Hand-over after the visit to an online household brand.

They want a slim round robot vacuum cleaner that also wets a mop pad, for flats with hard floors, thin rugs and pets. Parcels are roughly handled, and most returns are for hair jams, leaked water and broken housings. It sells at the low end of the market, so cost weighs on every choice. Volume is 50,000 a year.

**Needs**
- Pass under furniture 85 mm off the floor and between chair legs 360 mm apart; at most 2.3 kg empty.
- Clean for 1.8 hours per charge at 12 W average; recharge within 8 hours.
- 1,000 Pa suction; travel at 0.25 m/s or more.
- Hold at least 200 ml of dust and 180 ml of water, both handled without turning the robot over.
- Clean up to the skirting board, cross 10 mm sills, stop at obstacles and at stairs.
- Release no water at rest or with the water store lifted out.
- With everything removable from above taken out, a 12 mm test finger must not reach the fan.
- Survive a 0.8 m drop in its carton.
- Parts that wear or catch hair, and the battery, can be changed by the owner with a household screwdriver at most.

**Existing accessories** (positions from the robot's middle)
- Dock: 15 V, 0.8 A, onto two 19 mm square contacts, 43.3 mm to each side and 111 mm ahead. The adapter's plug is 5.5 x 2.1 mm.
- Mop plate: hooks into four 10 x 4 mm slots, 102.5 mm to each side and 62.4 mm behind, and 68.2 mm to each side and 103.4 mm behind. Two 10 mm collars take the water, 68.4 mm to each side and 60 mm behind.

**Our side**
The maker is an appliance firm with its own moulding, toolmaking and assembly. Regular suppliers cover pressed, turned, cast and extruded metal, rubber, textiles, springs, electronics, motors and cells.

The designer's answer:

**What 12 W and a sofa gap leave**

1. **Loads.** I plan for 2.0 kg empty and 2.3 kg with water and dust, or 22.6 N. A thin rug resists with about 0.15 of that, 3.4 N. At the wheels this is 1.7 N x 32.5 mm = 0.055 N m each. Cleaning takes 12 W x 1.8 h = 21.6 Wh.

2. **Battery.** Three 18650 cells of 2.6 Ah in series give 11.1 V x 2.6 Ah = 28.9 Wh. Four would need 16.8 V to charge, and the dock gives 15 V. The cells lie flat at the front. Upright they are 65 mm long, and only 58 mm lies between the door and the deck. An 85 mm body would just take them, with no room left for a board above.

3. **Suction without a roller.** A driven roller lifts more from carpet, but it winds up hair and needs its own motor out of 12 W. A 40 mm roller with its housing would also fill some 45 of the 73 mm between the ground and the lid, where the container's inlet belongs. I use a plain slot, 73 x 13 mm, with a rubber scraper behind it. The price is weaker cleaning of rugs.

**Air, dust and water in one line**

4. **Layout.** Battery and main board lie in front, the container in the middle, the fan behind. The container lifts out under a lid. A rear drawer would take the fan's place and push the fan forward among battery and boards.

5. **Fan.** A 56 mm closed impeller at 15,000 rpm has a tip speed of 44 m/s. Then 1.2 x 44² = 2.3 kPa, and 1,000 Pa is 43% of it, a fair demand on such a wheel. It needs 4 mN m x 1,571 rad/s = 6.3 W from an 8 W motor. The motor is brushless on ball bearings, since daily use means some 650 hours a year, hard on brushes at this speed. Rubber grommets carry the fan. The duct's windows are 8.4 mm wide between bars.

6. **Water.** A gravity drip is cheapest, but it runs whenever the robot stands. Here the tank is closed but for a fine vent in its cover. A small pump in the chassis presses air in, and the water leaves through two duckbill valves that open at 20 mbar. The full tank's own head is about 45 mm, or 4.4 mbar. The pump's wires stay out of the container.

**Grip, sills and edges**

7. **Wheels.** Fixed wheels lose grip when the belly rides on a sill. Each 65 mm wheel therefore hangs on an arm 48.7 mm long that drops 24 degrees, or 20 mm. The gear case is the arm, which saves a part. A 9.5 N spring on a 25.5 mm horn gives 9.5 x 25.5 / 48.7 = 5 N at the tyre.

8. **Wheel drive.** Three spur stages of 4, 4 and 3.33 make 53:1. I rate each wheel at 0.09 N m against 0.055 needed. At 90 rpm and 80% gear efficiency that takes 0.09 x 9.4 / 0.8 = 1.1 W from a 2.5 W motor. At the 0.25 N m peak the last teeth carry 0.25 / 0.014 = 18 N, about 19 MPa in acetal. The tyre's middle lies over the inner of two sintered bushes, so the shaft hardly bends. The wheel turns at 90 rpm, 0.31 m/s.

9. **Nozzle.** In upright guides, a sill's push could jam it. I trail it on two arms from a pivot 51.5 mm ahead of the slot and 31 mm high. A push low on the nozzle then lifts it.

10. **Side brushes.** Two soft three-armed brushes sweep a 70 mm radius, 44 mm past the rim. A 1 W motor drives each through 36:1. Sweeping takes an estimated 0.025 N m at 150 rpm, or 0.025 x 15.7 = 0.4 W at the brush.

11. **Bumper and stairs.** The bumper slides 3.5 mm against two sprung levers, which free light barriers within about 1 mm. Its V-shaped eyes turn a side push into a rearward one, so two barriers serve the front and both sides. Three infrared sensors watch for stairs. The front one is 37 mm ahead of the trailing caster's roller, which leaves only 0.12 s at 0.31 m/s before the roller reaches the edge.

**Making 50,000 a year**

- Housings: injection-moulded ABS, walls mostly about 2.5 mm, 0.7 degrees of draft. Edges where the mould's halves shut on each other lean 3.5 degrees.
- Gears: moulded acetal and PA6, in turn along each wheel drive; in the brush drives only the output gear is PA6. One motor pinion serves all four geared motors, and both brush drives are alike.
- Tyres, caster tread and brush arms: TPU moulded over their cores, with no gluing.
- Scraper, bellows and water seals: moulded rubber or silicone. Flat seals: die-cut foam.
- Wheel shafts and caster stem: cold-headed steel. Scraper clamp: stamped stainless steel. Charging pads: stamped brass, nickel plated.
- Bought: motors, cells, pump, duckbills, vent membrane, bushes, pins, switches, bristles, HEPA panel and screws.

**Plugs that do no damage if swapped**

The leads end at sockets on the main board, except those of the four side and corner sensors, which join the bumper's own board. Two sockets take the same plug only if their pin-out is the same. The wheel leads have slack for the arms. The bumper and button leads lie in loops, so they can be plugged in with the top held 120 mm above the chassis.

**Order of assembly**

1. Chassis: pads, stair sensors, pump, sounder, switch, socket, bellows.
2. Brush drives, wheel modules with carriers and springs, bumper levers.
3. Fan unit, then the main board.
4. Top shell with button, lid, fascia and bumper; plug in, lower, and close with six screws from below.
5. Bumper strips, battery, nozzle, battery door, caster, side brushes, container.

**Service.** The lid gives access to dust, filter and water. Side brushes and caster roller pull off. Two screws open the battery door, which also frees the nozzle; five more free the scraper.

**Check against the brief**

- Under 85 mm: met, 76 mm. Between legs 360 mm apart: met, 320 mm; only the soft brush arms and their bristles reach further.
- 2.3 kg: not shown. 2.0 kg is only my plan; the pieces' masses must be added up.
- 1.8 h at 12 W: to be tested. New cells give 28.9 / 12 = 2.4 h on paper, so a quarter of the charge may go in losses and ageing. Cells of 2 Ah would cost less, but give only 22.2 / 12 = 1.85 h, and that margin of 3% goes as they age.
- Recharge in 8 h: met, 2.6 Ah / 0.5 A = 5.2 h plus the taper.
- 1,000 Pa: to be tested.
- 0.25 m/s: to be tested. It is 0.31 m/s at the rated 90 rpm, but the speed falls as the battery empties. The loaded speed at 9 V must be worked out from the motor's curve; if it is too low, the 53:1 must come down.
- 200 ml dust, 180 ml water: met by estimate, about 270 and 220 ml, both handled from above.
- Skirting: the bristles reach it; pick-up to be tested.
- 10 mm sills: not shown. The caster's axle is only 10.5 mm high, so the roller cannot simply roll up; its slanted body, 8 mm off the floor, lifts it by only 2 mm. The roller then meets the edge at 76 degrees and needs a push of four times its load. It must grow, or the body get a lower sloping nose, before a test is worthwhile.
- Obstacles: to be tested. Stairs: to be tested forwards. No sensor looks behind, so the controller lets it reverse only along the line it has just driven forwards, and off the dock, which must therefore stand away from stairs.
- No water at rest: to be tested. Without a vent, warming the tank by 6 K would add 20 mbar and might make it weep. The container's cover therefore has a 2 mm hole under a water-repellent membrane, which passes 3 ml/min of air per mm² at 20 mbar, or 9.4 ml/min. That is 3% of the pump's 300 ml/min, so the pump should still build up 20 mbar. The 6 K swell 220 ml of air by 4.5 ml; over ten minutes this leaves at about 1 mbar. Both must be tested, with the membrane wet too. As the vent also lets air in, only the duckbills hold the water at rest, so they must be tested worn and dirty too. Lifted out, the container takes them along: also to be tested. Level, they bear the same 4.4 mbar, but tipped up to 180 mm of water, or 18 mbar, so their lowest opening pressure must be agreed with the supplier.
- Test finger: met, 8.4 mm windows against 12 mm.
- Carton drop: to be tested. Foam holds the battery, but the lid has only magnets of about 5 N, so the carton's upper insert, which isn't in the model yet, must press on it and hold it shut.
- Owner service: met for brushes, caster roller, filter, scraper and battery; missed for tyres, which need the body opened. Taking the wheels out from below would mean new wells, motor seats and carriers; will the buyer accept that a workshop changes the tyres?
- Dock and mop plate: positions met, as the brief's pads at 43.3 and 111 mm, slots at 102.5 and 62.4 and at 68.2 and 103.4 mm, and outlets at 68.4 and 60 mm are drawn so; contact and flow to be tested. Adapter's plug: met, a 5.5 x 2.1 mm socket.
- Low price: not costed. Pieces, moulds and assembly must be priced for 50,000 a year.

design.py (build123d, millimetres) builds the pieces and their assembly, and ends with product, the parts list, where each made piece names the folder of its shop programs. Its other words: bodies: what moves as one, the first standing still; joins: how the copies of a body hold; joints: a tree, each at 0 in the pose drawn; stops: copies that meet at the end of a range; couples: gears, screws, belts and cables; followers: pushed along until they touch; rolls: how it runs on the floor; springs: their two ends; cables: drawn only; order: each copy with the way it comes from, and how far; show: about six seconds of the product at work; along: threaded on before the wire is fixed; bends: pressed aside as the other moves; limbs: a latch, tab or flap that bends as part of its piece; yearly: how many are made in a year; spec: the ratings, loads, sizes and flows of such a product; drives: what moves each axis; tools: tool points with their payload. Part 1 of 4:

FILE: design.py
"""Slim round robot vacuum cleaner with direct suction. Front toward -y, its left toward +x, standing at ride height."""
import math
from functools import cache

from build123d import *


SIDES = (1, -1)  # left, right
DRAFT, SHUT_OFF = 0.7, 3.5  # of moulded walls; of edges along which the mould's halves shut on each other
WALL, THIN, RIB = 2.5, 1.6, 1.4  # housing walls; walls of small mouldings; ribs
WALL_R, THIN_R, ROOT_R = 1.2, 0.8, 0.5  # the radii of their inside corners
PILOT, CLEAR = 2.3, 3.2  # holes for 2.9 tapping screws
SMALL_PILOT, SMALL_CLEAR = 1.7, 2.4  # holes for 2.2 tapping screws
WASHER_T, FAN_WASHER_T = 0.8, 1
PIN_D, PIN_TIGHT, PIN_SNUG, PIN_FREE = 2, 1.94, 1.98, 2.1  # a pin; its hole in acetal, in ABS, and running

# Body
HEIGHT, BUMPER_R, BODY_R = 76, 160, 156
FLOOR_Z, FLAT_R, CONE_R, CONE_Z = 11, 128, 147, 17
CHIN_Y, CHIN_R = -20, 122  # the flat floor runs further forward round the caster
FRONT_R, FRONT_TOP, FLANK_R, FLANK_Y = 146.8, 28.5, 150.6, -10  # walls behind the bumper
FLANK_TOP, REST_X, REST_Y = 69.6, 152.3, -8.3  # the rib on each flank that carries the bumper's rear end through its sway
SEAM_Z, DECK_Z, RING_R, RING_IN, LID_R, LID_SEAM_Y = 43, 73.2, 147.5, 139.5, 138.4, -55
BUMPER_END_Y, BODY_END_Y, END_SLOPE = 0.5, 9.5, 0.46  # the slanted gap, at the ring's radius
CASE_SCREWS, TUBE_TOP = ((70.3, -118.5), (142.7, 10.7), (70.7, 127.8)), 58
MOP_SLOTS, OUTLET = ((102.5, 62.4), (68.2, 103.4)), (68.4, 60)
GATE_MARKS = ((43, 59), (44.5, -128.5), (111.5, 45.5))
GRILLE_X, GRILLE_PITCH, GRILLE_W = 33.5, 6.6, 4.3
SOUNDER, SOUNDER_Z, SOUNDER_PITCH = (-106, 84), 19, 2.7
NOTCH_ANGLE, PANEL_ANGLE, PANEL_R, PANEL_Z, PANEL_T = 149.5, -114.5, 151.2, 33.5, 2
SWITCH_U, JACK_U = -6.5, 8.5
PAD, PAD_SIZE, PAD_R, PAD_T, PAD_TAB = (43.3, -111), 19, 2.5, 0.4, 5
CLIFF_ANGLES, CLIFF_R, CLIFF_L, CLIFF_W, CLIFF_TOP, LENS_X = (0, 78.4, -78.4), 146.8, 24.4, 9, 30, 6.5
HOOD_SIZE, LIGHT_TUBE, BAFFLE_T, PRISM_ANGLE = (21.6, 6.4), (5.4, 4), 1.4, 25  # the black hoods of the infrared pairs

# Battery and its door
DOOR_X, DOOR_FRONT, DOOR_T, DOOR_SCREW, DOOR_TAB_X = 70, -94.5, 2, (53.7, -37), 57.5
POCKET_X, POCKET_FRONT, POCKET_REAR, POCKET_TOP = 40, -91.5, -35, 33.5
POCKET_Y, PACK_L, CELL_D = (POCKET_FRONT + POCKET_REAR) / 2, 70, 18.5  # three sleeved 18650 cells
PLUG_WINDOW = (-25, 25, -54, -36.5)  # in the pocket's roof: a finger and a thumb reach the battery's plug

# Nozzle
MOUTH_X, MOUTH_FRONT, MOUTH_REAR, MOUTH_ROOF, MOUTH_R = 95.5, -32, 24, 22, 1
SLOT_Y, SLOT_L, SLOT_W = -18, 73, 13
SOLE_Z, LAND_Z, NOZZLE_RIM, NOZZLE_REAR, LIP_T, CLAMP_T, CLAMP_W = 8, 7, FLOOR_Z + DOOR_T, 21.7, 1, 0.8, 8
CLAMP_Y, CLAMP_KNEE, CLAMP_SWEEP, CLAMP_WING = -1.2, 35.5, 33, 37.5
CLAMP_HOLE, CLAMP_SINK, FLAT_HEAD = 3.3, 4.2, (3.8, 1.1)  # for the head of an ISO 7050 ST2.2 screw
FLOAT_Y, FLOAT_Z, FLOAT_ANGLE, FLOAT_ARM_X, FLOAT_ARM_W, STUB_D, STUB_L = -69.5, 31, 5.6, 63.5, 4, 4, 5  # the trailing arms and their pivots
STUB_X = FLOAT_ARM_X - FLOAT_ARM_W / 2 - STUB_L

# Caster
CASTER_Y, WELL_D, WELL_ROOF, CASTER_TRAIL, CASTER_ANGLE = -117.5, 47, 27, 8.2, -7
ROLLER_D, ROLLER_W, CASTER_TOP, STEM_D, STEM_Z = 21, 20, 32, 5, 23.5
STEM_HEAD_D, STEM_NECK_D, STEM_ENDS, STEM_GROOVE, STEM_POINT = 8, 4.3, (22, 43.5), (38.7, 40.75), (1.8, 41.8)
FINGER_X, FINGER_Y, FINGER_Z, FINGER_SLIT, BEAD_H, BEAD_Z = 13.3, CASTER_TRAIL - 3.1, 15.5, 1, 0.5, 9.35  # the axle's spring fingers, at the root

# Gearing, as (module, pinion teeth, wheel teeth) from the motor outward
WHEEL_STAGES = ((0.5, 10, 40), (0.6, 12, 48), (0.7, 12, 40))
BRUSH_STAGES = ((0.5, 10, 36), (0.5, 12, 36), (0.5, 12, 40))
SHIFT, BACKLASH = 0.4, 0.1  # in modules, for each gear
WHEEL_AXES = [sum(m * (a + b) / 2 for m, a, b in WHEEL_STAGES[:k]) for k in range(4)]  # from the motor
BRUSH_AXES = [sum(m * (a + b) / 2 for m, a, b in BRUSH_STAGES[k:]) for k in range(4)]  # from the brush
FIRST_WHEEL_Z, SECOND_WHEEL_Z, OUTPUT_WHEEL_Z, GEAR_HUB_Z, BRUSH_WHEEL_Z = (3.3, 6.3), (8, 11.2), 3, (2.7, 11.8), (3.9, 6.9)
MOTOR_D, MOTOR_SCREW, WHEEL_MOTOR_L, BRUSH_MOTOR_L, PINION_Z = 24.4, 8.5, 30.8, 12.3, 2
MOTOR_SHAFT_L, MOTOR_TAB_L, FLAT_DEPTH = 8, 2.5, 0.5  # every motor's shaft ends in a flat
MOTOR_BOSS_D, MOTOR_HOLE = 6.45, 6.6  # the hole centres the motor, and lets its pinion through

# Wheel modules. Their own z runs outboard from the motor's face, their x from the pivot to the axle.
TYRE_D, TYRE_W, TYRE_Z, RIM_D, TREAD_BLOCKS = 65, 17, -17.8, 57, 34
AXLE_Y, AXLE_Z, CASE_X, ARM = 2, TYRE_D / 2, 117.3, WHEEL_AXES[-1]
PIVOT_Y, DROP = AXLE_Y - ARM, 24
CASE_H, COVER_T, LOBES = 12.2, 1.8, (11, 10.8, 15.2, 14.9)  # the room round each gear
COVER_SCREWS, COVER_BOSS_D = ((17, 13.2), (39.7, 15.4), (39.7, -15.4)), 4.8
SLEEVE_D, SLEEVE_L, TRUNNION_D = 28, 24, 8
SHAFT_D, SHAFT_SQUARE, SHAFT_HEX, BUSH_D, BUSH_L, BUSH_Z = 5.92, 4.1, 9, 10, 6, (-10.4, -3.6)
HORN_Y, HORN_W, HORN_T, HORN_EYE, SPRING_POST_Y, SPRING_NECK_D = 25.5, 7, 3.5, 2.5, 16, 4.3
CAM_W, CAM_R = 4, 25  # the finger that works the lift switch
WELL_X, WELL_STEP_X, WELL_OUT_X, WELL_FRONT, WELL_STEP_Y, WELL_REAR = 97.5, 118, 134.5, -35.5, 19.5, 36
SADDLE_X, WELL_NOSE = 132.8, -61.4
CARRIER_SCREWS, CARRIER_TAB = ((108, -68), (91, 31), (126, 26.2)), 3
CARRIER_ROOF = AXLE_Z + COVER_SCREWS[1][1] + COVER_BOSS_D / 2
SPRING_X, SPRING_Z = CASE_X + CASE_H - HORN_T / 2, AXLE_Z + HORN_Y

# Side brushes
BRUSH, BRUSH_ANGLES, DISH_R, DISH_DEPTH = (100.5, -88), (187, 160), 39.5, 6.5
HUB_D, HUB_TOP, CORE_D, CORE_Z, BRUSH_SQUARE = 22, 16.5, 14.5, 8.5, 8
ARM_KNEE, ARM_R, TUFT_ROOT, TUFT_R, TUFT_T, DROOP = (20, 12.7), 38, 31, 70, 1.4, 23
BRUSH_CASE_Z, BRUSH_CASE_H, BRUSH_JOURNAL, BRUSH_GEAR_Z = 20.4, 13.5, 10.5, (5.8, 2.1)
BRUSH_EARS = ((16, 17.5), (16, -17.5), (52.5, 0))

# Bumper
BUMP, SWAY, STRIP_Z, STRIP_R, BUMPER_Z, BUMPER_IN = 3.5, 1.5, 16, 157.6, 20.5, 157.2
STRIP_SCREW_R, STRIP_SCREW_ANGLES, STRIP_SEAT, ARM_W = 155.3, (7.8, 52.6, 88.6), STRIP_Z + 2.5, 16
WINDOW_Z, WINDOW_H, WINDOW_HALF, PANE_ANGLE, PANE_HALF, PANE_T, PANE_LAND = 44, 21, 59, 77.5, 8, 1.4, 1.5
STRIP_IN, STRIP_TAB, STRIP_BEAD, STRIP_GATES, SURROUND = 151.5, (147, -12.5), 1.2, ((20, 154.5), (70.5, 156.6)), 2.2  # the tab: its inner edge in x and its front edge in y
SENSOR_Y, SENSOR_SCREW_X, SENSOR_RISE, CORNER_ANGLE, PANE_BOARD_R, HOOD_SEAT_R, PANE_PAD = -146, 30, 2, 42, 150.5, 157.2, 1.6
LEVER, LEVER_Z, LEVER_NOSE_ANGLE, FLAG, LEVER_SPRING = (29, -136), 30, 21, (33, -104), (11.5, 28.8, -113, 32)
LEVER_STOP, FLAG_EDGE = (36.8, -112), 0.9  # the beam is free after 1 mm at the bumper

# Top
BUTTON_D, BUTTON_BOARD_Z, BUTTON_SCREW_X = 39.4, 60.5, 27
HINGE_X, HINGE_Y, HINGE_Z, NECK_W, NECK_R = 60, -68, 71.1, 20, (13.8, 17.8)
EAR_HALF, HINGE_HALF, BAR_T = NECK_W / 2 + 2, NECK_W / 2 + 5, 4.2  # to the end of a neck's ear and of its pin
LID_OPEN, MAGNET_Y, MAGNET_Z, MAGNET_D, MAGNET_T, MAGNET_GAP = 99.5, 130, 70, 6, 3, 0.2
FASCIA_SCREWS, FASCIA_SEAT = ((82, -61), (38, -61), (30, -122)), 68

# Container
BIN_X, BIN_FRONT, BIN_REAR, BIN_LOW, BIN_TOP, BIN_WALL = 82, -29, 68, 20, 66.5, 2
SEAL_T, SEAL_GAP = 3, 2  # soft EPDM foam, squeezed by a third at about 4 kPa
RAMP_Z, RAMP_GAP, INLET_Y, DUST_X, BIN_DECK_Z = 20.5, SEAL_GAP * math.sqrt(2), -17.3, 58, 57.5  # the inlet face is z = RAMP_Z - y
LEDGE, MELT = 1.2, 0.4  # the deck's seat on the front and rear walls; the height of a weld's energy director
FILTER_L, FILTER_H, FILTER_FLANGE, FILTER_LIP, FILTER_DEPTH, FOAM_T, PULL_TAB = 112, 33, 1.2, 2, 14, 2, (24, 72.5)  # the tab: its width and its top
FILTER_Z = BIN_LOW + BIN_WALL + FILTER_H / 2  # the opening is the dust chamber's whole rear end, level with its floor
HANDLE_X, HANDLE_Y, HANDLE_Z, HANDLE_W, HANDLE_REACH, FILLER_Y = 76, 25, 70.6, 6.5, 33, -8
DETENT_Y, DETENT_Z, DETENT_W, DETENT_L, DETENT_SLOT, LUG_W, LUG_H = -3, 35, 14.7, 23, 1.2, 10, 0.8  # finger and slot, at the finger's root

# Water feed
VALVE_HOLE, VALVE_Z, DUCKBILL_D, DUCKBILL_L, DUCKBILL_FLANGE, WICK_D, WICK_L = 8, BIN_LOW + BIN_WALL, 3.6, 4, (5.5, 0.8), 5.5, 2
AIR_INLET, PORT_D, PORT_TOP = (OUTLET[0], 46), 12, BIN_LOW - 3
VENT, VENT_D, VENT_T, VENT_HOLE, VENT_SINK = (0, 34), 8, 0.3, 2, 0.5  # the membrane lies sunk in the container's cover
PUMP_X, PUMP_Z, PUMP_SIZE, PUMP_NOZZLE = 88, FLOOR_Z + 1.5, (28, 12, 8), (2.4, 4, 2.2)  # the nozzle: diameter, length, height

# Fan
FAN_Y, FAN_Z, VOLUTE_TOP, IMPELLER_D, IMPELLER_Z, BLADE_H, EYE_D, EYE_GAP = 109, 26.5, 40.6, 56, 30.2, 7, 24, 0.3
FAN_MOUNTS, FAN_SCREWS, FAN_LEAD_Y, TONGUE_ANGLE, VOLUTE_MOUTH = ((47, -24), (47, 2)), ((37.5, 8), (-30, 28), (-34, -22)), 99, 45, 23
DUCT_Y, DUCT_X, DUCT_HALF_H = BIN_REAR + FILTER_FLANGE + SEAL_GAP, FILTER_L / 2 + 4, FILTER_H / 2 + 3.5
GROMMET_HOLE, GROMMET_T, GROMMET_BORE, GROMMET_OD, GROMMET_F = 10, 1.5, 7, 14, 2  # a stock grommet: panel hole, panel, bore, flange's diameter and thickness
GROMMET_Z, GROMMET_H, FAN_FLOOR, FAN_SHAFT_D = FAN_Z - GROMMET_F, GROMMET_T + 2 * GROMMET_F, FAN_Z + GROMMET_T, 3

# Ribs of the left half, as (from, to)
FLOOR_RIBS = (((10, 25), (10, 71)), ((30, 25), (30, 71)), ((50, 25), (50, 71)), ((24, 76), (24, 156)), ((84, 54.5), (152, 54.5)), ((75, 71), (96, 124)), ((41.5, -61), (96, -61)))
DECK_RIBS = (((45, -31), (45, -134.5)), ((0, -100), (100.5, -100)), ((30, 71), (30, 139)), ((0, 100), (100.5, 100)), ((84, 52), (132, 52)))
BULKHEAD = ((64, 71), (70, 121.5))  # walls of the fan's exhaust chamber

# Boards
BOARD_T, SMALL_BOARD_T, BOARD_Y, BOARD_Z, BOARD_SIZE = 1.6, 1, -84.5, 46, (96, 93)
BOARD_SCREWS = ((18, -126), (35, -52))
ENCODER_Z, TAB_X, ENCODER_SOCKET_Y = -WHEEL_MOTOR_L - 1.2, 8, 8
SOCKET_X, SOCKET_FRONT, SOCKET_REAR, SOCKET_PITCH = 43.5, -126.5, -42.5, {"ZH": 1.5, "PH": 2, "EH": 2.5, "XH": 2.5}
SOCKETS = {  # JST sockets on the main board: x, y, pins, turn
    **{f"{word} {name}": (s * SOCKET_X, y, pins, 90) for s, word in zip(SIDES, ("left", "right")) for name, y, pins in (("wheel", -48, 5), ("lift", -75, 2), ("cliff", -86, 4), ("brush", -97, 2))},
    "button": (SOCKET_X, -63, 4, 90), "dock": (-SOCKET_X, -116, 3, 90), "front cliff": (-28, SOCKET_FRONT, 4, 0), "bumper": (0, SOCKET_FRONT, 11, 0),
    **{name: (x, SOCKET_REAR, pins, 0) for name, x, pins in (("sounder", -30, 3), ("jack", -21, 3), ("switch", -12, 2), ("battery", 0, 3), ("pump", 15, 2), ("fan", 27, 4))},
}
# Two sockets share series and number of ways only if they share their pin-out; the middle way of dock, jack and sounder is empty
SERIES = (dict.fromkeys(SOCKETS, "PH") | dict.fromkeys(("battery", "switch", "fan"), "XH") | dict.fromkeys(("left brush", "right brush"), "EH")  # 2 A, 3 A and 3 A
          | dict.fromkeys(("button", "sounder", "pump"), "ZH"))  # 1 A
BUTTON_SOCKET_X, SENSOR_SOCKET_Y, CHANNEL_X, FORK_Y = 14, 4.3, 90, 8  # the long leads run beside the bin bay


def both(*points):
    """Each point and its twin on the right side."""
    return [(s * x, y) for x, y in points for s in SIDES]


def around(angle, r):
    """The place at radius r, so many degrees from straight ahead toward the left."""
    return r * math.sin(math.radians(angle)), -r * math.cos(math.radians(angle))


def rect(x0, x1, y0, y1, r=0):
    with BuildSketch() as s:
        with Locations(((x0 + x1) / 2, (y0 + y1) / 2)):
            RectangleRounded(abs(x1 - x0), abs(y1 - y0), r) if r else Rectangle(abs(x1 - x0), abs(y1 - y0))
    return s.sketch


def oblong(x, y, length, width, turn=0):
    with BuildSketch() as s:
        with Locations((x, y)):
            SlotOverall(length, width, rotation=turn)
    return s.sketch


def discs(*circles):
    """The union of circles (x, y, diameter)."""
    with BuildSketch() as s:
        for x, y, d in circles:
            with Locations((x, y)):
                Circle(d / 2)
    return s.sketch


def outline(*points, r=0):
    """A closed outline; a point marked "via" lies on an arc between its neighbours. r rounds all corners."""
    edges, ring = [], [*points, points[0]]
    for k, p in enumerate(points):
        if len(p) == 3:
            edges.append(Edge.make_three_point_arc(ring[k - 1], p[:2], ring[k + 1]))
        elif len(ring[k + 1]) == 2:
            edges.append(Edge.make_line(p, ring[k + 1]))
    face = Face(Wire(edges))
    face = face if face.normal_at().Z > 0 else -face
    return face.fillet_2d(r, face.vertices()) if r else face


def symmetric(*points, r=0):
    """An outline from its left half."""
    return outline(*points, *[(-x, y) for x, y in reversed(points)], r=r)


def prism(sketch, z0, z1, draft=0.0):
    """The sketch at z0, carried to z1; it narrows on the way by the draft, or widens if that is negative."""
    solids = []
    for face in sketch.faces():
        solid = Solid.extrude(Pos(0, 0, z0) * face, (0, 0, z1 - z0))
        walls = [f for f in solid.faces() if abs(f.normal_at().Z) < 0.5]
        solids.append(solid.draft(walls, Plane((0, 0, z0), z_dir=(0, 0, z1 - z0)), draft) if draft else solid)
    return solids[0] if len(solids) == 1 else Part(solids)


def across(face, x0, x1):
    """An outline in (y, z), carried from x0 to x1."""
    return Plane.YZ * prism(face, x0, x1)


def peg(x, y, z0, z1, d, draft=DRAFT):
    """A round boss, or the pin that cores a hole: d across at its tip z1, wider at its root z0."""
    root, plane = d / 2 + abs(z1 - z0) * math.tan(math.radians(draft)), Plane((x, y, z0), z_dir=(0, 0, z1 - z0))
    return Solid.make_cone(root, d / 2, abs(z1 - z0), plane) if draft else Solid.make_cylinder(root, abs(z1 - z0), plane)


def bore(x, y, z0, z1, d):
    return peg(x, y, z0, z1, d, 0)


def flatted(z0, z1, d, start):
    """A shaft, or its hole, with a flat on +x from start upward."""
    return bore(0, 0, z0, z1, d) - block(d / 2 - FLAT_DEPTH, d, -d, d, start, z1 + 1)


def pilot(x, y, z0, z1, d):
    """The cored hole for a tapping screw, with its lead-in at z0."""
    way, mouth = 1 if z1 > z0 else -1, d / 2 + 0.03
    return Pos(x, y) * turned((0, z0 - way * 0.1), (d / 2 + 0.4, z0 - way * 0.1), (mouth, z0 + way * 0.4), (mouth - abs(z1 - z0) * 0.01, z1), (0, z1))


def rod(start, way, length, d):
    return Solid.make_cylinder(d / 2, length, Plane(start, z_dir=way))


def rib(a, b, z0, z1, root=RIB):
    """A straight rib from a to b, so thick at its root z0."""
    length, turn = math.dist(a, b), math.degrees(math.atan2(b[1] - a[1], b[0] - a[0]))
    return Pos(*a) * Rot(0, 0, turn) * prism(rect(0, length, -root / 2, root / 2), z0, z1, 0.55)


def turned(*profile, arc=360, middle=0):
    """A profile in (r, z), revolved about z; a part of a turn is centred on the direction middle, as in around()."""
    return Solid.revolve((Plane.XZ * outline(*profile)).rotate(Axis.Z, middle - 90 - arc / 2 if arc < 360 else 90), arc, Axis.Z)


def twin(*shapes):
    """Each shape and its mirror image on the right side."""
    return [s for shape in shapes for s in (shape, shape.mirror(Plane.YZ))]


def cut(*tools):
    add(list(tools), mode=Mode.SUBTRACT)


def join(*shapes):
    add(list(shapes))


def keep(shape):
    add(shape, mode=Mode.INTERSECT)


def rounded(solid, z, r):
    """The solid with a fillet on all its edges at the level z."""
    return solid.fillet(r, at_level(solid.edges(), z))


def inside_corners(part, longer=0):
    """The edges over this length at which two faces meet in a sharp inside corner."""
    def sharp(edge, first, second):
        m, n = first.normal_at(edge @ 0.5), second.normal_at(edge @ 0.5)
        return m.get_angle(n) > 40 and m.cross(n).dot(edge % 0.5) < 0

    faces = {}
    for face in part.faces():
        for edge in face.edges():
            faces.setdefault(edge, []).append(face)
    return ShapeList(edge for edge, pair in faces.items() if len(pair) == 2 and edge.length > longer and sharp(edge, *pair))


def at_level(edges, z):
    return edges.filter_by_position(Axis.Z, z - 0.001, z + 0.001)


def front_plan(y, far=200):
    """All that lies ahead of the slanted line which crosses the ring's radius at y."""
    return symmetric((far, -far), (far, y + (far - RING_R) * END_SLOPE), (RING_R - 10, y - 10 * END_SLOPE))


def ahead_of(y):
    return prism(front_plan(y), 0, 90)


def block(x0, x1, y0, y1, z0, z1):
    return Solid.make_box(abs(x1 - x0), abs(y1 - y0), abs(z1 - z0), Plane((min(x0, x1), min(y0, y1), min(z0, z1))))


def toward(angle, r, z=0):
    """A place at radius r whose -y points outward."""
    return Rot(0, 0, angle) * Pos(0, -r, z)


def involute(module, teeth, shift, phase=0.0):
    """A 20 degree spur outline with a tooth on +x; phase turns it by so many pitches."""
    alpha, pitch_r = math.radians(20), module * teeth / 2
    base, tip, root = pitch_r * math.cos(alpha), pitch_r + module * ((0.9 if shift > 0 else 1) + shift), pitch_r - module * (1.3 - shift)
    roll = lambda r: math.tan(math.acos(base / r)) - math.acos(base / r)
    half = lambda r: (math.pi / 2 + 2 * shift * math.tan(alpha) - BACKLASH) / teeth + roll(pitch_r) - roll(max(r, base))
    foot, points = max(base, root), []
    for k in range(teeth):
        at = lambda r, side: (r * math.cos(a := 2 * math.pi * (k + phase) / teeth + side * half(r)), r * math.sin(a))
        flank = lambda side: [at(root, side)] * (root < foot) + [at(foot, side), (*at((foot + tip) / 2, side), "via"), at(tip, side)]
        points += flank(-1) + flank(1)[::-1]
    return outline(*points)


def pinion_of(stage):
    return involute(stage[0], stage[1], SHIFT)


def wheel_of(stage):
    return involute(stage[0], stage[2], -SHIFT, 0.5)


# ---------------------------------------------------------------- chassis

CONE_SLOPE = (CONE_Z - FLOOR_Z) / (CONE_R - FLAT_R)
PANEL = toward(PANEL_ANGLE, PANEL_R, PANEL_Z) * Rot(90, 0, 0)  # its z points out of the side wall


def dishes(lift):
    """The shallow hollows in which the brushes turn."""
    r = (DISH_R**2 + DISH_DEPTH**2) / (2 * DISH_DEPTH)
    at = lambda x: (x, FLOOR_Z + lift + DISH_DEPTH - r + math.sqrt(r * r - x * x))
    dish = turned((0, 0), (DISH_R + 5, 0), at(DISH_R + 5), (*at(DISH_R / 2), "via"), at(5), (0, at(5)[1]))
    return [Pos(x, y) * dish for x, y in both(BRUSH)]


def chin(lift):
    z = FLOOR_Z + lift
    return Pos(0, CHIN_Y) * turned((0, z), (CHIN_R, z), (CHIN_R + 12, z + 12 * CONE_SLOPE), (CHIN_R + 12, 23), (0, 23))


@cache
def belly(lift):
    """All that lies more than lift above the underside."""
    z = FLOOR_Z + lift
    with BuildPart() as p:
        join(turned((0, z), (FLAT_R, z), (165, z + (165 - FLAT_R) * CONE_SLOPE), (165, 70), (0, 70)), chin(lift))
        cut(*dishes(lift))
    return p.part


@cache
def hull(inset):
    """The chassis as one solid, inset from its outer faces."""
    i, z, top = inset, FLOOR_Z + inset, SEAM_Z + 5 * inset
    with BuildPart() as front:
        add(turned((FRONT_R - i - 0.2, 0), (175, 0), (175, 60), (FRONT_R - i + 0.55, 60)))
        keep(block(-180, 180, -180, FLANK_Y + i, 0, 60))
        cut(*[peg(x, y, 61, -1, 30.2 - 1.6 * i) for x, y in both(BRUSH)])
    with BuildPart() as flank:
        add(turned((FLANK_R - i - 0.5, 0), (175, 0), (175, 60), (FLANK_R - i + 0.2, 60)))
        keep(ahead_of(BODY_END_Y + i))
    with BuildPart() as p:
        add(turned((0, z), (FLAT_R, z), (CONE_R - 0.2 * i, CONE_Z + 0.94 * i), (153.2 - 0.7 * i, 20.3 + 0.7 * i, "via"), (BODY_R - 0.25 - i, 25.5), (BODY_R - i, top), (0, top)))
        add(chin(i))
        cut(*dishes(i))
        cut(front.part, flank.part)
        cut(toward(PANEL_ANGLE, PANEL_R - (PANEL_T - 0.33) * bool(i)) * prism(rect(-15.5 - i, 15.5 + i, -15, 0), SEAM_Z - 2 + 6 * i, 0, -DRAFT * bool(i)))
    return p.part


def door_plan(grow):
    return rect(-DOOR_X - grow, DOOR_X + grow, DOOR_FRONT - grow, MOUTH_FRONT + 5, 3 + grow)


def mouth_plan(grow):
    x = MOUTH_X + grow
    return symmetric((72 + grow / 6, MOUTH_FRONT - grow), (x, -24 - grow * 0.7), (x, MOUTH_REAR + grow))


def pocket_plan(grow):
    return rect(-POCKET_X - grow, POCKET_X + grow, POCKET_FRONT - grow, POCKET_REAR + grow, 2 + grow)


def well_plan():
    """The outside of the wall round a wheel module."""
    x0, x1, x2, t = WELL_X - 2.1, WELL_STEP_X + 2.1, WELL_OUT_X + 2.1, 2.1
    return outline((x0, WELL_NOSE - t), (SADDLE_X - 0.5, WELL_NOSE - t), (x2, WELL_NOSE + 5), (x2, WELL_STEP_Y + t), (x1, WELL_STEP_Y + t), (x1, WELL_REAR + t), (x0, WELL_REAR + t))


def well_opening():  # its corners are rounded
    return outline((WELL_X, WELL_FRONT), (WELL_OUT_X, WELL_FRONT), (WELL_OUT_X, WELL_STEP_Y), (WELL_STEP_X, WELL_STEP_Y), (WELL_STEP_X, WELL_REAR), (WELL_X, WELL_REAR), r=WALL_R)


def well_nose():
    return outline((WELL_X + 0.5, WELL_NOSE), (SADDLE_X - 1.3, WELL_NOSE), (SADDLE_X, WELL_NOSE + 2), (SADDLE_X, WELL_FRONT + 3), (WELL_X + 0.5, WELL_FRONT + 3), r=WALL_R)


def saddles():
    """The seats of the motor sleeve and the trunnion, half in the chassis and half in the carrier."""
    return [rod((WELL_X - 4, PIVOT_Y, AXLE_Z), (1, 0, 0), 6, SLEEVE_D + 0.3), rod((SADDLE_X - 1, PIVOT_Y, AXLE_Z), (1, 0, 0), 6, TRUNNION_D + 0.3)]


def panel_openings():
    """The cut-outs for a 15 x 10.5 rocker and an M8 barrel socket."""
    return [block(SWITCH_U - 6.75, SWITCH_U + 6.75, -4.25, 4.25, -3, 1), bore(JACK_U, 0, -3, 1, 8.2)]


def cliff_plan(grow):
    return rect(-CLIFF_L / 2 - grow, CLIFF_L / 2 + grow, -CLIFF_W / 2 - grow, CLIFF_W / 2 + grow, 0.8 + grow)


def bay_plan(grow):
    return rect(-BIN_X - grow, BIN_X + grow, BIN_FRONT - grow, BIN_REAR + 1.7 + grow, 4 + grow)


def ramp(gap):
    """All that lies above the container's inlet face, lowered by gap."""
    return across(outline((-45, RAMP_Z - gap + 45), (15, RAMP_Z - gap - 15), (100, RAMP_Z - gap - 15), (100, 90), (-45, 90)), -100, 100)


def arm_tunnel(grow):
    """The room in which a nozzle arm swings, with the seat of its pivot. It is open below, where the battery door closes it."""
    g, r, half, rear = grow, STUB_D / 2 + 0.15 + grow, FLOAT_ARM_W / 2 + 0.6 + grow, MOUTH_FRONT + 0.5 - grow
    low, front = FLOOR_Z + 0.5 if grow else 5, FLOAT_Y - r
    head = [(front - 0.3, low), (front, FLOAT_Z), (FLOAT_Y, FLOAT_Z + r, "via"), (FLOAT_Y + r, FLOAT_Z)]
    with BuildPart() as seat:
        add(across(outline(*head, (FLOAT_Y + r + 0.05, FLOAT_Z - 1.5 + g), (FLOAT_Y + r + 13, FLOOR_Z + 1.5 + g), (FLOAT_Y + r + 13.2, low)), 40, 80))
        keep(prism(rect(STUB_X - 0.6 - g, FLOAT_ARM_X, -90, -20), low, 40, 0.55))
    with BuildPart() as way:
        add(across(outline(*head[:2], (front + 0.1, FLOAT_Z + r + 0.3), (FLOAT_Y + 2, FLOAT_Z + r + 0.3), (rear, MOUTH_ROOF - 0.1 + 1.3 * g), (rear, low)), 40, 80))
        keep(prism(rect(FLOAT_ARM_X - half, FLOAT_ARM_X + half, -90, -20), low, 40, 0.55))
    return [seat.part, way.part]


def pump_plan():
    """The shallow bed of the air port and the pump."""
    (x, y), (length, width, _) = AIR_INLET, PUMP_SIZE
    return discs((x, y, PORT_D + 0.2)) + rect(x, PUMP_X, y - 2.5, y + 2.5) + rect(PUMP_X - 0.1, PUMP_X + length + 0.1, y - width / 2 - 0.1, y + width / 2 + 0.1)


BRUSH_BOSSES = both(*[(BRUSH[0] - x, BRUSH[1] + y) for x, y in BRUSH_EARS])
FAN_POSTS = both(*[(x, FAN_Y + y) for x, y in FAN_MOUNTS])
RIM_STEP = ((FLANK_Y + 0.1, FRONT_TOP), (FLANK_Y + 1.1, SEAM_Z))  # in (y, z): from the low front wall up to the seam
BRUSH_SEAT, ROOF_TOP, WELL_TOP = BRUSH_CASE_Z + BRUSH_CASE_H - 2, MOUTH_ROOF + WALL, WELL_ROOF + WALL


@cache
def make_chassis():
    low, inner = FLOOR_Z + 0.5, FLOOR_Z + WALL
    seat, _, spring_y, spring_z = LEVER_SPRING
    with BuildPart() as well:
        add(prism(well_plan(), low, AXLE_Z, 0.55))
        cut(prism(well_nose(), FLOOR_Z, AXLE_Z + 1, -0.55), turned((FRONT_R + 0.1, 0), (160, 0), (160, 40), (FRONT_R - 0.4, 40), arc=20, middle=62))
    with BuildPart() as chimney:
        add(prism(oblong(0, SLOT_Y, SLOT_L + 6.6, SLOT_W + 6.6), MOUTH_ROOF, 50, DRAFT))
        cut(ramp(RAMP_GAP))
    with BuildPart() as trough:
        add(prism(rect(seat - 1.8, seat + 10, spring_y - 4.4, spring_y + 4.4), WELL_ROOF + 1, spring_z + 3, DRAFT))
        cut(prism(rect(seat, seat + 12, spring_y - 2.7, spring_y + 2.7), WELL_TOP, 40, -DRAFT))
    with BuildPart() as fork:  # holds the long leads
        join(prism(rect(CHANNEL_X - 4.4, CHANNEL_X + 4.8, FORK_Y - 1.3, FORK_Y + 1.3), MOUTH_ROOF + 1, 68, 0.55), rib((CHANNEL_X, FORK_Y), (WELL_X - 1, FORK_Y), MOUTH_ROOF + 1, AXLE_Z - 0.2, 2.2))
        cut(prism(rect(CHANNEL_X - 2, CHANNEL_X + 2, 0, 20), 51.5, 70, -DRAFT))
    with BuildPart() as partitions:  # round the bin bay and the fan's exhaust chamber
        add(prism(bay_plan(2.6), low, ROOF_TOP, 0.55))
        cut(prism(bay_plan(0.6), FLOOR_Z, ROOF_TOP + 1, -0.55))
        join(*twin(rib(BULKHEAD[0], CASE_SCREWS[2], low, SEAM_Z, 2.1)), prism(bay_plan(6), low, inner - 0.03), *twin(prism(link(BULKHEAD[0], CASE_SCREWS[2], 8), low, 30) - belly(WALL - 0.03)))
        fillet(inside_corners(partitions.part, 5).filter_by_position(Axis.Z, inner - 0.1, CONE_Z), THIN_R)
        keep(hull(WALL / 2))
        cut(block(-95, 95, -45, MOUTH_REAR + 1, 0, 30), prism(rect(55, 75, FAN_LEAD_Y - 2, FAN_LEAD_Y + 2), SEAM_Z - 5, 50, -3), prism(bay_plan(3), ROOF_TOP, 50, -1),
            prism(rect(-DUCT_X - 1, DUCT_X + 1, BIN_REAR + 1.5, 75), FILTER_Z - DUCT_HALF_H - 1, 50, -1), prism(rect(BIN_X - 2, PUMP_X, AIR_INLET[1] - 3, AIR_INLET[1] + 3), FLOOR_Z, 50, -1))
    with BuildPart() as ribs:
        join(*twin(*[rib(a, b, low, BIN_LOW - 0.3) for a, b in FLOOR_RIBS]))
        keep(hull(WALL / 2))
    with BuildPart() as walls:  # of the battery's pocket, the mouth and the wheel wells
        add(prism(door_plan(2.5), low, 22))
        cut(belly(DOOR_T + 2.2))
        join(rounded(prism(pocket_plan(WALL), low, POCKET_TOP + 2, DRAFT), POCKET_TOP + 2, WALL_R + 2), prism(mouth_plan(2.2), low, ROOF_TOP, DRAFT), chimney.part, *twin(well.part))
        keep(belly(WALL / 2))
    with BuildPart() as tub:
        add(hull(0))
        cut(hull(WALL))
        cut(across(outline((-170, FRONT_TOP), *RIM_STEP, (RIM_STEP[1][0], 60), (-170, 60)), -170, 170))
        add(walls.part)
        beside_brush = lambda at: abs(at.X) > WELL_STEP_X - 5 and at.Y < WELL_FRONT - 15  # the dish, the cone and the wall run together there
        beside_wheel = lambda at: abs(at.X) > WELL_OUT_X and at.Y < WELL_STEP_Y and at.Z < FRONT_TOP  # the cliff sensor's housing and the tab's roof fill that gap
        fillet([edge for edge in inside_corners(tub.part, 10) for at in [edge @ 0.5] if hull(WALL / 2).is_inside(at) and not beside_brush(at) and not beside_wheel(at)], WALL_R)
    with BuildPart() as caster_well:  # its outside, with the stem's socket
        join(peg(0, 0, low, WELL_TOP, WELL_D + 4.2), peg(0, 0, WELL_ROOF + 1, CASTER_TOP + 2, 14.4), peg(0, 0, CASTER_TOP, 41, 7.4), bore(0, 0, low, inner - 0.03, WELL_D + 8))
        fillet(inside_corners(caster_well.part), WALL_R)
    with BuildPart() as fittings:  # all else that stands on the floor
        join(Pos(0, CASTER_Y) * caster_well.part, *twin(trough.part, fork.part))
        for angle in CLIFF_ANGLES:
            join(toward(angle, CLIFF_R) * prism(cliff_plan(1.4), 18.6, CLIFF_TOP, 0.55), toward(angle, CLIFF_R) * prism(rect(-13.8, 13.8, 1.8, 6.1), low, 20, DRAFT))
        join(*[peg(x, y, low, TUBE_TOP, 10.2) for x, y in both(*CASE_SCREWS)],
             *[peg(x, y, low, AXLE_Z, 5.8) for x, y in both(*CARRIER_SCREWS)],
             *[peg(x, y, low, BRUSH_SEAT, 5.8) for x, y in BRUSH_BOSSES],
             *[peg(x, y, low, LEVER_Z, 7.8) for x, y in both(LEVER)],
             *[peg(x, y, low, LEVER_Z + 3, 3.6) for x, y in both(LEVER_STOP)],
             *[rib((x - dx, y - dy), (x + dx, y + dy), low, GROMMET_Z, 1.6) for x, y in FAN_POSTS for dx, dy in ((6.6, 0), (0, 6.6))],
             *[peg(x, y, low, 16.2, 11.5) for x, y in both(DOOR_SCREW)],
             *[peg(x, y, low, PORT_TOP, 13.6) for x, y in both(OUTLET)],
             *[prism(rect(x - 6.8, x + 6.8, y - 3.8, y + 3.8), low, 17, DRAFT) for x, y in both(*MOP_SLOTS)])
        join(*[peg(x, y, LEVER_Z - 1, LEVER_Z + 3.3, 5.8) for x, y in both(LEVER)],
             *[peg(x, y, low, GROMMET_Z + GROMMET_H, 6.85) for x, y in FAN_POSTS],
             *[peg(x, y, 16, 22.5, 5) for x, y in both(DOOR_SCREW)],
             *[peg(x, y, WELL_ROOF + 1, BOARD_Z, 5.8) for x, y in both(*BOARD_SCREWS)])
        (door_x, door_y), (_, tube_y) = DOOR_SCREW, CASE_SCREWS[1]
        join(*twin(rib((door_x, door_y), (door_x, MOUTH_FRONT - 1), 13, 22.4, 3.8), rib((WELL_OUT_X + 1, tube_y), (WELL_OUT_X + 4.6, tube_y), low, AXLE_Z - 0.2, 4.4),
                   rib((WELL_OUT_X + 2.2, -39.5), (WELL_OUT_X + 2.8, -30.5), low, CLIFF_TOP - 0.2, 2.2)))  # webs that close slits too narrow for the mould
        join(*twin(*arm_tunnel(THIN)))
        join(*twin(prism(rect(138.5, 147, STRIP_TAB[1] - 2.5, 7), low, STRIP_Z + 4.2, DRAFT) + turned((146, 19), (FLANK_R - 1.5, 19), (FLANK_R - 1.5, STRIP_Z + 4.2), (146, STRIP_Z + 4.2), arc=6, middle=89.5)))  # roofs over the strips' tabs
        with BuildPart(mode=Mode.PRIVATE) as cradle:
            add(peg(*SOUNDER, low, SOUNDER_Z + 2.5, 23.4))
            cut(peg(*SOUNDER, 30, FLOOR_Z, 16.8), bore(*SOUNDER, SOUNDER_Z, 30, 20.2))
        add(cradle.part)
        keep(belly(WALL / 2))
    with BuildPart() as door_seat:
        add(prism(door_plan(0.3), 5, 22))
        cut(belly(DOOR_T))
    with BuildPart() as steps:  # reliefs in the cone beside the wheels
        join(*twin(prism(outline((124, -62), (140, -62), (140, -51), (132, -51), (132, -55), (124, -55)), 5, 22)))
        cut(belly(0.9))
        join(*twin(prism(rect(140.5, 152, STRIP_TAB[1] - 0.7, 5.2), STRIP_Z + 2, 10, -DRAFT)))  # the strips' tabs slide here, and hold the bumper's ends down
    with BuildPart() as grille:
        join(*[prism(rect(x - GRILLE_W / 2, x + GRILLE_W / 2, 100, 150), 5, 22) for s in SIDES for k in range(5) for x in [s * (GRILLE_X + k * GRILLE_PITCH)]])
        keep(turned((FLAT_R + 1, 0), (CONE_R - 3, 0), (CONE_R - 3, 25), (FLAT_R + 1, 25)))
    with BuildPart() as p:
        add(tub.part)
        add(fittings.part)
        bosses = both(LEVER_STOP, OUTLET) + BRUSH_BOSSES  # those that stand free on the floor
        fillet([edge for edge in inside_corners(p.part, 5) if any(math.dist(tuple(edge @ 0.5)[:2], at) < 7 for at in bosses)], THIN_R)
        join(partitions.part, ribs.part)
        # Pockets and openings of the underside
        cut(door_seat.part, steps.part, grille.part)
        cut(rounded(prism(pocket_plan(0.25), FLOOR_Z, POCKET_TOP, DRAFT), POCKET_TOP, WALL_R), rounded(prism(mouth_plan(0), FLOOR_Z - 1, MOUTH_ROOF, DRAFT), MOUTH_ROOF, MOUTH_R),
            rounded(Pos(0, CASTER_Y) * turned((0, 5), (WELL_D / 2 + 0.05, 5), (WELL_D / 2 - 0.25, WELL_ROOF), (0, WELL_ROOF)), WELL_ROOF, WALL_R), *twin(prism(well_opening(), FLOOR_Z - 1, AXLE_Z + 1, -0.55)))
        cut(prism(oblong(0, SLOT_Y, SLOT_L + 2.4, SLOT_W + 2.4), MOUTH_ROOF - 1, MOUTH_ROOF + 3.2, 0.55), prism(oblong(0, SLOT_Y, SLOT_L + 0.4, SLOT_W + 0.4), MOUTH_ROOF, 50, 0.55),
            Pos(0, CASTER_Y) * turned((0, WELL_ROOF), (5.3, WELL_ROOF), (5.2, CASTER_TOP), (STEM_D / 2 + 0.4, CASTER_TOP), (STEM_D / 2 + 0.03, CASTER_TOP + 0.5),
                                      (STEM_D / 2 + 0.03, STEM_GROOVE[0] + 0.1), (STEM_NECK_D / 2 + 0.03, STEM_GROOVE[0] + 0.5), (STEM_NECK_D / 2 + 0.03, 40.1), (STEM_NECK_D / 2 + 1.13, 42), (0, 42)),
            *[Pos(x, y) * turned((0, 5), (3.9, 5), (3.3, TUBE_TOP - 2.5), (CLEAR / 2, TUBE_TOP - 2.5), (CLEAR / 2, TUBE_TOP + 1), (0, TUBE_TOP + 1)) for x, y in both(*CASE_SCREWS)],
            *[Pos(x, y) * turned((0, 5), (5.1, 5), (5, 15), (2.6, 15), (2.4, 11.6), (0.9, 11.6), (0.8, 20), (0, 20)) for x, y in both(OUTLET)],
            *[prism(rect(x - 5, x + 5, y - 2, y + 2), FLOOR_Z - 0.5, 15.3, DRAFT) for x, y in both(*MOP_SLOTS)],
            *[bore(x, y, 5, 22, HUB_D + 2.5) for x, y in both(BRUSH)],
            *[block(x - 2.75, x + 2.75, y + 28.5, y + 32.5, 5, 18) for x, y in both(BRUSH)],
            *[bore(SOUNDER[0] + i * SOUNDER_PITCH, SOUNDER[1] + j * SOUNDER_PITCH, 5, SOUNDER_Z, 1.3) for i in range(-2, 3) for j in range(-2, 3) if abs(i) + abs(j) < 3],
            *[peg(x, y, FLOOR_Z - 0.1, FLOOR_Z + 0.4, 3, 60) for x, y in both(*GATE_MARKS) + [(0, 124)]],
            *[toward(s * NOTCH_ANGLE, BODY_R - 1.5) * prism(rect(-6.5, 6.5, -5, 0), SEAM_Z - 3, 10, -DRAFT) for s in SIDES])
        join(*twin(*[rib((PACK_L / 2 + 0.1, y), (POCKET_X + 1, y), POCKET_TOP + 0.2, FLOOR_Z + 5) for s in SIDES for y in [POCKET_Y + s * CELL_D / 2]]))  # they centre the battery
        for angle in CLIFF_ANGLES:
            cut(toward(angle, CLIFF_R) * prism(cliff_plan(0.1), CLIFF_TOP - 2.5, CLIFF_TOP + 1), toward(angle, CLIFF_R) * prism(cliff_plan(0.1), CLIFF_TOP - 2.5, 5, -0.55))
        for x, y in both(PAD):
            half = PAD_SIZE / 2
            cut(Pos(x, y) * prism(rect(-half - 1.8, half + 1.8, -half - 1.8, half + 1.8, 4) - rect(-half, half, -half, half, PAD_R), FLOOR_Z - 1, FLOOR_Z + 0.7),
                *[block(x - PAD_TAB / 2 - 0.3, x + PAD_TAB / 2 + 0.3, y + s * (half - 0.1), y + s * (half + 1.2), 5, 15) for s in SIDES])
        # Seats and holes inside
        dropped = math.radians(DROP)
        cut(*twin(*saddles(), rod((WELL_STEP_X - 1.5, PIVOT_Y + WHEEL_AXES[1] * math.cos(dropped), AXLE_Z - WHEEL_AXES[1] * math.sin(dropped)), (1, 0, 0), SADDLE_X - WELL_STEP_X + 1, 2 * LOBES[1] + 4),
                  block(DOOR_TAB_X - 5.4, DOOR_TAB_X + 5.4, DOOR_FRONT - 4, DOOR_FRONT + 6, inner, 20), block(DOOR_TAB_X - 5.4, DOOR_TAB_X + 5.4, DOOR_FRONT - 0.3, DOOR_FRONT + 6, 5, 20),
                  bore(*DOOR_SCREW, 5, FLOOR_Z + 3.2, 8.5)),
            prism(rect(-0.6, 0.6, CASTER_Y - 5, CASTER_Y + 5), CASTER_TOP + 2, 42, -DRAFT), prism(rect(-5, 5, CASTER_Y - 0.6, CASTER_Y + 0.6), CASTER_TOP + 2, 42, -DRAFT),
            prism(rect(*PLUG_WINDOW, 2), POCKET_TOP - 1, POCKET_TOP + 3), prism(pump_plan(), PUMP_Z, inner + 0.2))
        cut(*twin(*arm_tunnel(0)))
        cut(*[pilot(x, y, AXLE_Z, 19, PILOT) for x, y in both(*CARRIER_SCREWS)], *[pilot(x, y, BRUSH_SEAT, 19, PILOT) for x, y in BRUSH_BOSSES],
            *[pilot(x, y, LEVER_Z + 3.3, 15, PILOT) for x, y in both(LEVER)], *[pilot(x, y, GROMMET_Z + GROMMET_H, inner, PILOT) for x, y in FAN_POSTS],
            *[pilot(x, y, BOARD_Z, POCKET_TOP + 2 if y > POCKET_FRONT else WELL_TOP, PILOT) for x, y in both(*BOARD_SCREWS)],
            *[pilot(x, y, FLOOR_Z + 3.2, 21, SMALL_PILOT) for x, y in both(DOOR_SCREW)])
        cut(*[PANEL * opening for opening in panel_openings()])
    return p.part


def make_battery_door():
    rear, cap = MOUTH_FRONT - 0.3, FLOAT_Z - STUB_D / 2 - 0.15
    with BuildPart() as post:  # keeps a nozzle pivot in its seat
        add(across(outline((FLOAT_Y - 1.9, FLOOR_Z + 1), (FLOAT_Y + 7, FLOOR_Z + 1), (FLOAT_Y + 1.6, cap), (FLOAT_Y - 1.7, cap)), 40, 80))
        keep(prism(rect(STUB_X + 1.5, STUB_X + 3.3, -90, -20), FLOOR_Z, 40, 0.55))
    with BuildPart() as p:
        add(prism(door_plan(0), FLOOR_Z - 1, 22))
        keep(belly(0))
        cut(belly(DOOR_T), block(-80, 80, rear, 0, 0, 30))
        join(*[peg(x, y, FLOOR_Z + 1, FLOOR_Z + 3.2, 8) for x, y in both(DOOR_SCREW)],
             *twin(across(outline((DOOR_FRONT + 4, 12.5), (DOOR_FRONT + 3, 15), (DOOR_FRONT - 2.5, 15), (DOOR_FRONT - 2.5, 13.9), (DOOR_FRONT - 1.5, FLOOR_Z + WALL + 0.05), (DOOR_FRONT, FLOOR_Z + WALL + 0.05), (DOOR_FRONT, 12.5)), DOOR_TAB_X - 5, DOOR_TAB_X + 5)))
        join(*twin(post.part))
        cut(*[bore(x, y, 5, FLOOR_Z + 1.9, 5.2) for x, y in both(DOOR_SCREW)], *[bore(x, y, 5, 20, SMALL_CLEAR) for x, y in both(DOOR_SCREW)])
        cut(prism(rect(-29.5, 29.5, -81.5, -52.5, 3.5), 5, FLOOR_Z + 0.3),  # field for the rating label
            prism(rect(-49, 49, -39.8, 0, 3) - rect(-48, 48, -38.8, 1, 2), 5, FLOOR_Z + 0.5))
    return p.part


def pad_tab(folded):
    """The section of a charging pad's tab in (y, z): upright as stamped, or folded over the floor."""
    y, t, top = PAD_SIZE / 2, PAD_T, FLOOR_Z + WALL
    k, lap = math.sqrt(0.5), 2.5
    foot = [(y + 2 * t, FLOOR_Z + t), (y + 2 * t * k, FLOOR_Z + t - 2 * t * k, "via"), (y, FLOOR_Z - t), (y, FLOOR_Z), (y + t * k, FLOOR_Z + t - t * k, "via"), (y + t, FLOOR_Z + t)]
    if not folded:
        end = top - t + 1.5 * t * math.pi / 2 + lap
        return outline(*foot, (y + t, end), (y + 2 * t, end))
    return outline(*foot, (y + t, top - t), (y + t * k, top - t + t * k, "via"), (y, top), (y - lap, top), (y - lap, top + t), (y, top + t), (y + 2 * t * k, top - t + 2 * t * k, "via"), (y + 2 * t, top - t))


def make_charging_pad(folded=True):
    with BuildPart() as p:
        with BuildSketch(Plane.XY.offset(FLOOR_Z)):
            RectangleRounded(PAD_SIZE, PAD_SIZE, PAD_R)
        extrude(amount=-PAD_T)
        tab = across(pad_tab(folded), -PAD_TAB / 2, PAD_TAB / 2)
        join(tab, tab.mirror(Plane.XZ))
    return p.part

def make_cliff_window():
    """A prism over each lens turns the two beams toward each other, so that they meet on the floor and miss each other over a stair."""
    near, far = LENS_X - LIGHT_TUBE[0] / 2 + 0.3, LENS_X + LIGHT_TUBE[0] / 2 - 0.3
    wedge = outline((near, -10), (far, -10), (far, -9.8), (near, -9.8 + (far - near) * math.tan(math.radians(PRISM_ANGLE))))
    with BuildPart() as p:
        join(prism(rect(-CLIFF_L / 2 - 1, CLIFF_L / 2 + 1, -CLIFF_W / 2 - 0.5, CLIFF_W / 2 + 0.5, 1.5), 0, 1.2), prism(cliff_plan(0), -2.5, 0), prism(cliff_plan(0), -2.5, -11, DRAFT))
        cut(prism(rect(-CLIFF_L / 2 + 1.2, CLIFF_L / 2 - 1.2, -CLIFF_W / 2 + 1.2, CLIFF_W / 2 - 1.2, 0.5), 1.2, -9.8, DRAFT))
        join(*twin(Plane.XZ * prism(wedge, -1.8, 1.8)))
        join(*[Pos(s * LENS_X, 0) * turned((0, -10.5), (2.8, -10.5), (2.8, -11), (1.7, -11.23, "via"), (0.5, -11.35), (0, -11.35)) for s in SIDES])  # lenses
        cut(block(-BAFFLE_T / 2 - 0.1, BAFFLE_T / 2 + 0.1, -3.05, 3.05, -12, -9))
        cut(block(-2, 2, 0.6 - CLIFF_W / 2, CLIFF_W / 2 - 0.6, -0.2, 2))  # room for what is left of the hood's gate
    return p.part


def hood_block(length):
    """Two light tubes, for sender and receiver, with the board's screw between them. The board lies on z = 0."""
    (x, y), (u, v) = [size / 2 for size in HOOD_SIZE], [size / 2 for size in LIGHT_TUBE]
    with BuildPart() as p:
        add(prism(rect(-x, x, -y, y, 0.5), 0, -length, DRAFT))
        cut(*twin(prism(rect(LENS_X - u, LENS_X + u, -v, v, 0.3), 0, -length, DRAFT)), pilot(0, 0, 0, -min(length, 9.5), SMALL_PILOT))
    return p.part


def make_cliff_hood():
    """Its blade reaches through the window's floor, so that no light crosses inside the clear piece."""
    with BuildPart() as p:
        join(hood_block(11), block(-BAFFLE_T / 2, BAFFLE_T / 2, -2.95, 2.95, -12.6, -10.5))
    return p.part


# ---------------------------------------------------------------- nozzle

def vee(offset, past=0.0):
    """The left half of the scraper's line, moved back by offset: the knee, and the wing's end run on by past."""
    a, run = math.radians(CLAMP_SWEEP), CLAMP_WING + past
    return [(CLAMP_KNEE + offset * math.tan(a / 2), CLAMP_Y + offset), (CLAMP_KNEE + run * math.cos(a) + offset * math.sin(a), CLAMP_Y - run * math.sin(a) + offset * math.cos(a))]


def vee_plan(front, back, past, r):
    half = [*vee(back, past), *vee(-front, past)[::-1]]
    return symmetric(*half, r=r)


CLAMP_SCREWS = [(0, CLAMP_Y), *both(*vee(0))]
CLAMP_Z = LAND_Z - LIP_T + 0.15  # the clamp seats on bosses and squeezes the lip


@cache
def nozzle_body(inset):
    i = inset
    with BuildPart() as p:
        add(prism(mouth_plan(-1.1 - i) & rect(-100, 100, -40, NOZZLE_REAR - i), NOZZLE_RIM + i, 5, 3))
        keep(across(outline((-35, SOLE_Z + 3.5 + i), (-8, SOLE_Z + i), (30, SOLE_Z + i), (30, 30), (-35, 30)), -100, 100))
    return p.part


ARM_BACK = [(FLOAT_Y + STUB_D / 2, FLOAT_Z), (MOUTH_FRONT + 1.5, NOZZLE_RIM + 4)]  # the upper edge of a trailing arm


def make_nozzle_plate():
    """It trails on two arms from pivots ahead of and above it, so that a sill lifts it. The arms rest on the battery door."""
    (root, top), r, half = ARM_BACK[1], STUB_D / 2, FLOAT_ARM_W / 2
    with BuildPart() as arm:
        add(across(outline((FLOAT_Y - r, FLOAT_Z), *ARM_BACK, (root, NOZZLE_RIM), (MOUTH_FRONT - 3.5, NOZZLE_RIM), (FLOAT_Y - r + 0.1, FLOAT_Z - 3)), 40, 80))
        keep(prism(rect(FLOAT_ARM_X - half, FLOAT_ARM_X + half, -90, 0), FLOAT_Z, 10, 0.55))
        add(rod((STUB_X, FLOAT_Y + 0.05, FLOAT_Z), (1, 0, 0), STUB_L + FLOAT_ARM_W - 0.2, STUB_D))
    with BuildPart() as gusset:
        add(across(outline((root - 0.2, NOZZLE_RIM - 1), (root - 0.2, top - 0.1), (root + 1.5, top - 0.7), (root + 11, 11), (root + 11, 10.5)), 40, 80))
        keep(prism(rect(FLOAT_ARM_X - half + 0.25, FLOAT_ARM_X + half - 0.25, -90, 0), 10, 20, 0.55))
    with BuildPart() as p:
        add(nozzle_body(0))
        add(prism(vee_plan(CLAMP_W / 2 + 0.3, CLAMP_W / 2 + 1.5, 6.5, 3), 11.5, LAND_Z, 3))
        cut(nozzle_body(2))
        with BuildPart(mode=Mode.PRIVATE) as collar:
            add(prism(oblong(0, SLOT_Y, SLOT_L + 6, SLOT_W + 6), SOLE_Z, NOZZLE_RIM, DRAFT))
            keep(nozzle_body(1))
        join(collar.part, *[peg(x, y, LAND_Z + 1, NOZZLE_RIM + 1, 4.8) for x, y in CLAMP_SCREWS], *[bore(x, y, CLAMP_Z, LAND_Z + 1, 4.6) for x, y in CLAMP_SCREWS], *twin(arm.part, gusset.part))
        cut(prism(oblong(0, SLOT_Y, SLOT_L, SLOT_W), NOZZLE_RIM + 0.1, 5, -3),
            *[pilot(x, y, CLAMP_Z + 0.4, NOZZLE_RIM - 0.3, SMALL_PILOT) for x, y in CLAMP_SCREWS], *[peg(x, y, CLAMP_Z, CLAMP_Z + 0.5, 2.2, 45) for x, y in CLAMP_SCREWS])
    return p.part


def lip_skirts(top, thick):
    """The three blades of the scraper, which slope forward and down from above the clamp."""
    (kx, ky), _ = vee(-CLAMP_W / 2 - 0.3)
    drop = top - LIP_T - 0.15
    blade = lambda reach: across(outline((1, top), (0, top), (-reach, top - drop), (-reach, top - drop - thick), (0, top - thick), (1, top - thick)), -45, 45)
    with BuildPart() as middle:
        add(Pos(0, ky) * blade(6.5))
        keep(prism(symmetric((kx - 0.5, ky + 1), (kx - 3, ky - 6.5)), -20, 20))
    with BuildPart() as wing:
        add(blade(12.5))
        keep(prism(outline((1, 1), (1, -5), (35, -12.4), (39, -11.2, "via"), (41, -8), (42, 1)), -20, 20))
    return [middle.part, *twin(Pos(kx, ky) * Rot(0, 0, -CLAMP_SWEEP) * wing.part)]


def make_scraper_lip():
    with BuildPart() as p:
        add(prism(vee_plan(CLAMP_W / 2, CLAMP_W / 2, 5, 2), LAND_Z - LIP_T, LAND_Z))
        join(*lip_skirts(LAND_Z, LIP_T))
        cut(*[bore(x, y, 0, 10, 4.8) for x, y in CLAMP_SCREWS])
    return p.part


def clamp_plan():
    return vee_plan(CLAMP_W / 2 - 0.2, CLAMP_W / 2, 5, 2)


def make_scraper_clamp():
    with BuildPart() as p:
        with BuildSketch():
            add(clamp_plan())
            with Locations(*CLAMP_SCREWS):
                Circle(CLAMP_HOLE / 2, mode=Mode.SUBTRACT)
        extrude(amount=CLAMP_T)
        cut(*[peg(x, y, 0, (CLAMP_SINK - CLAMP_HOLE) / 2, CLAMP_HOLE, 45) for x, y in CLAMP_SCREWS])
    return p.part


def race(*profile):
    """A profile in (y, z) run round the suction slot's outline."""
    run, face = (SLOT_L - SLOT_W) / 2, outline(*profile)
    with BuildPart() as p:
        side = across(face, -run, run)
        join(side, side.mirror(Plane.XZ), *[Pos(s * run, 0) * turned(*profile, arc=180, middle=s * 90) for s in SIDES])
    return p.part


def make_bellows():
    r, low, top, mid = SLOT_W / 2 + 0.3, NOZZLE_RIM - 0.3, MOUTH_ROOF, (NOZZLE_RIM + MOUTH_ROOF) / 2 - 0.5
    return race((r, low), (r + 1, low), (r + 1, low + 0.4), (r + 3.7, mid), (r + 0.9, top - 1), (r + 2.4, top - 1), (r + 2.4, top), (r + 1.1, top), (r + 1.1, top + 3), (r, top + 3), (r, top - 1), (r + 2.95, mid), (r, low + 0.1))


# ---------------------------------------------------------------- caster

def caster_cone(inset):
    top = Pos(0, 0, WELL_ROOF - 1) * Wire.make_circle(WELL_D / 2 - 1.1 - inset)
    foot = Pos(0, CASTER_TRAIL, SOLE_Z) * Wire.make_ellipse(17 - inset, 13.6 - inset)
    return Solid.make_loft([foot, top], ruled=True)


def roller_room(grow):
    x, y = ROLLER_W / 2 + 0.9 + grow, ROLLER_D / 2 + 0.8 + grow
    return prism(rect(-x, x, CASTER_TRAIL - y, CASTER_TRAIL + y, 4.5 + grow), SOLE_Z - 1, ROLLER_D + 1 + grow, DRAFT)


def bead_windows(grow):
    """Through these the mould forms the faces of the two spring fingers, down to their beads."""
    return twin(prism(rect(ROLLER_W / 2 + 0.7 - grow, FINGER_X + grow, CASTER_TRAIL - 1.5 - grow, CASTER_TRAIL - 0.6 + grow), BEAD_Z, WELL_ROOF, -SHUT_OFF))
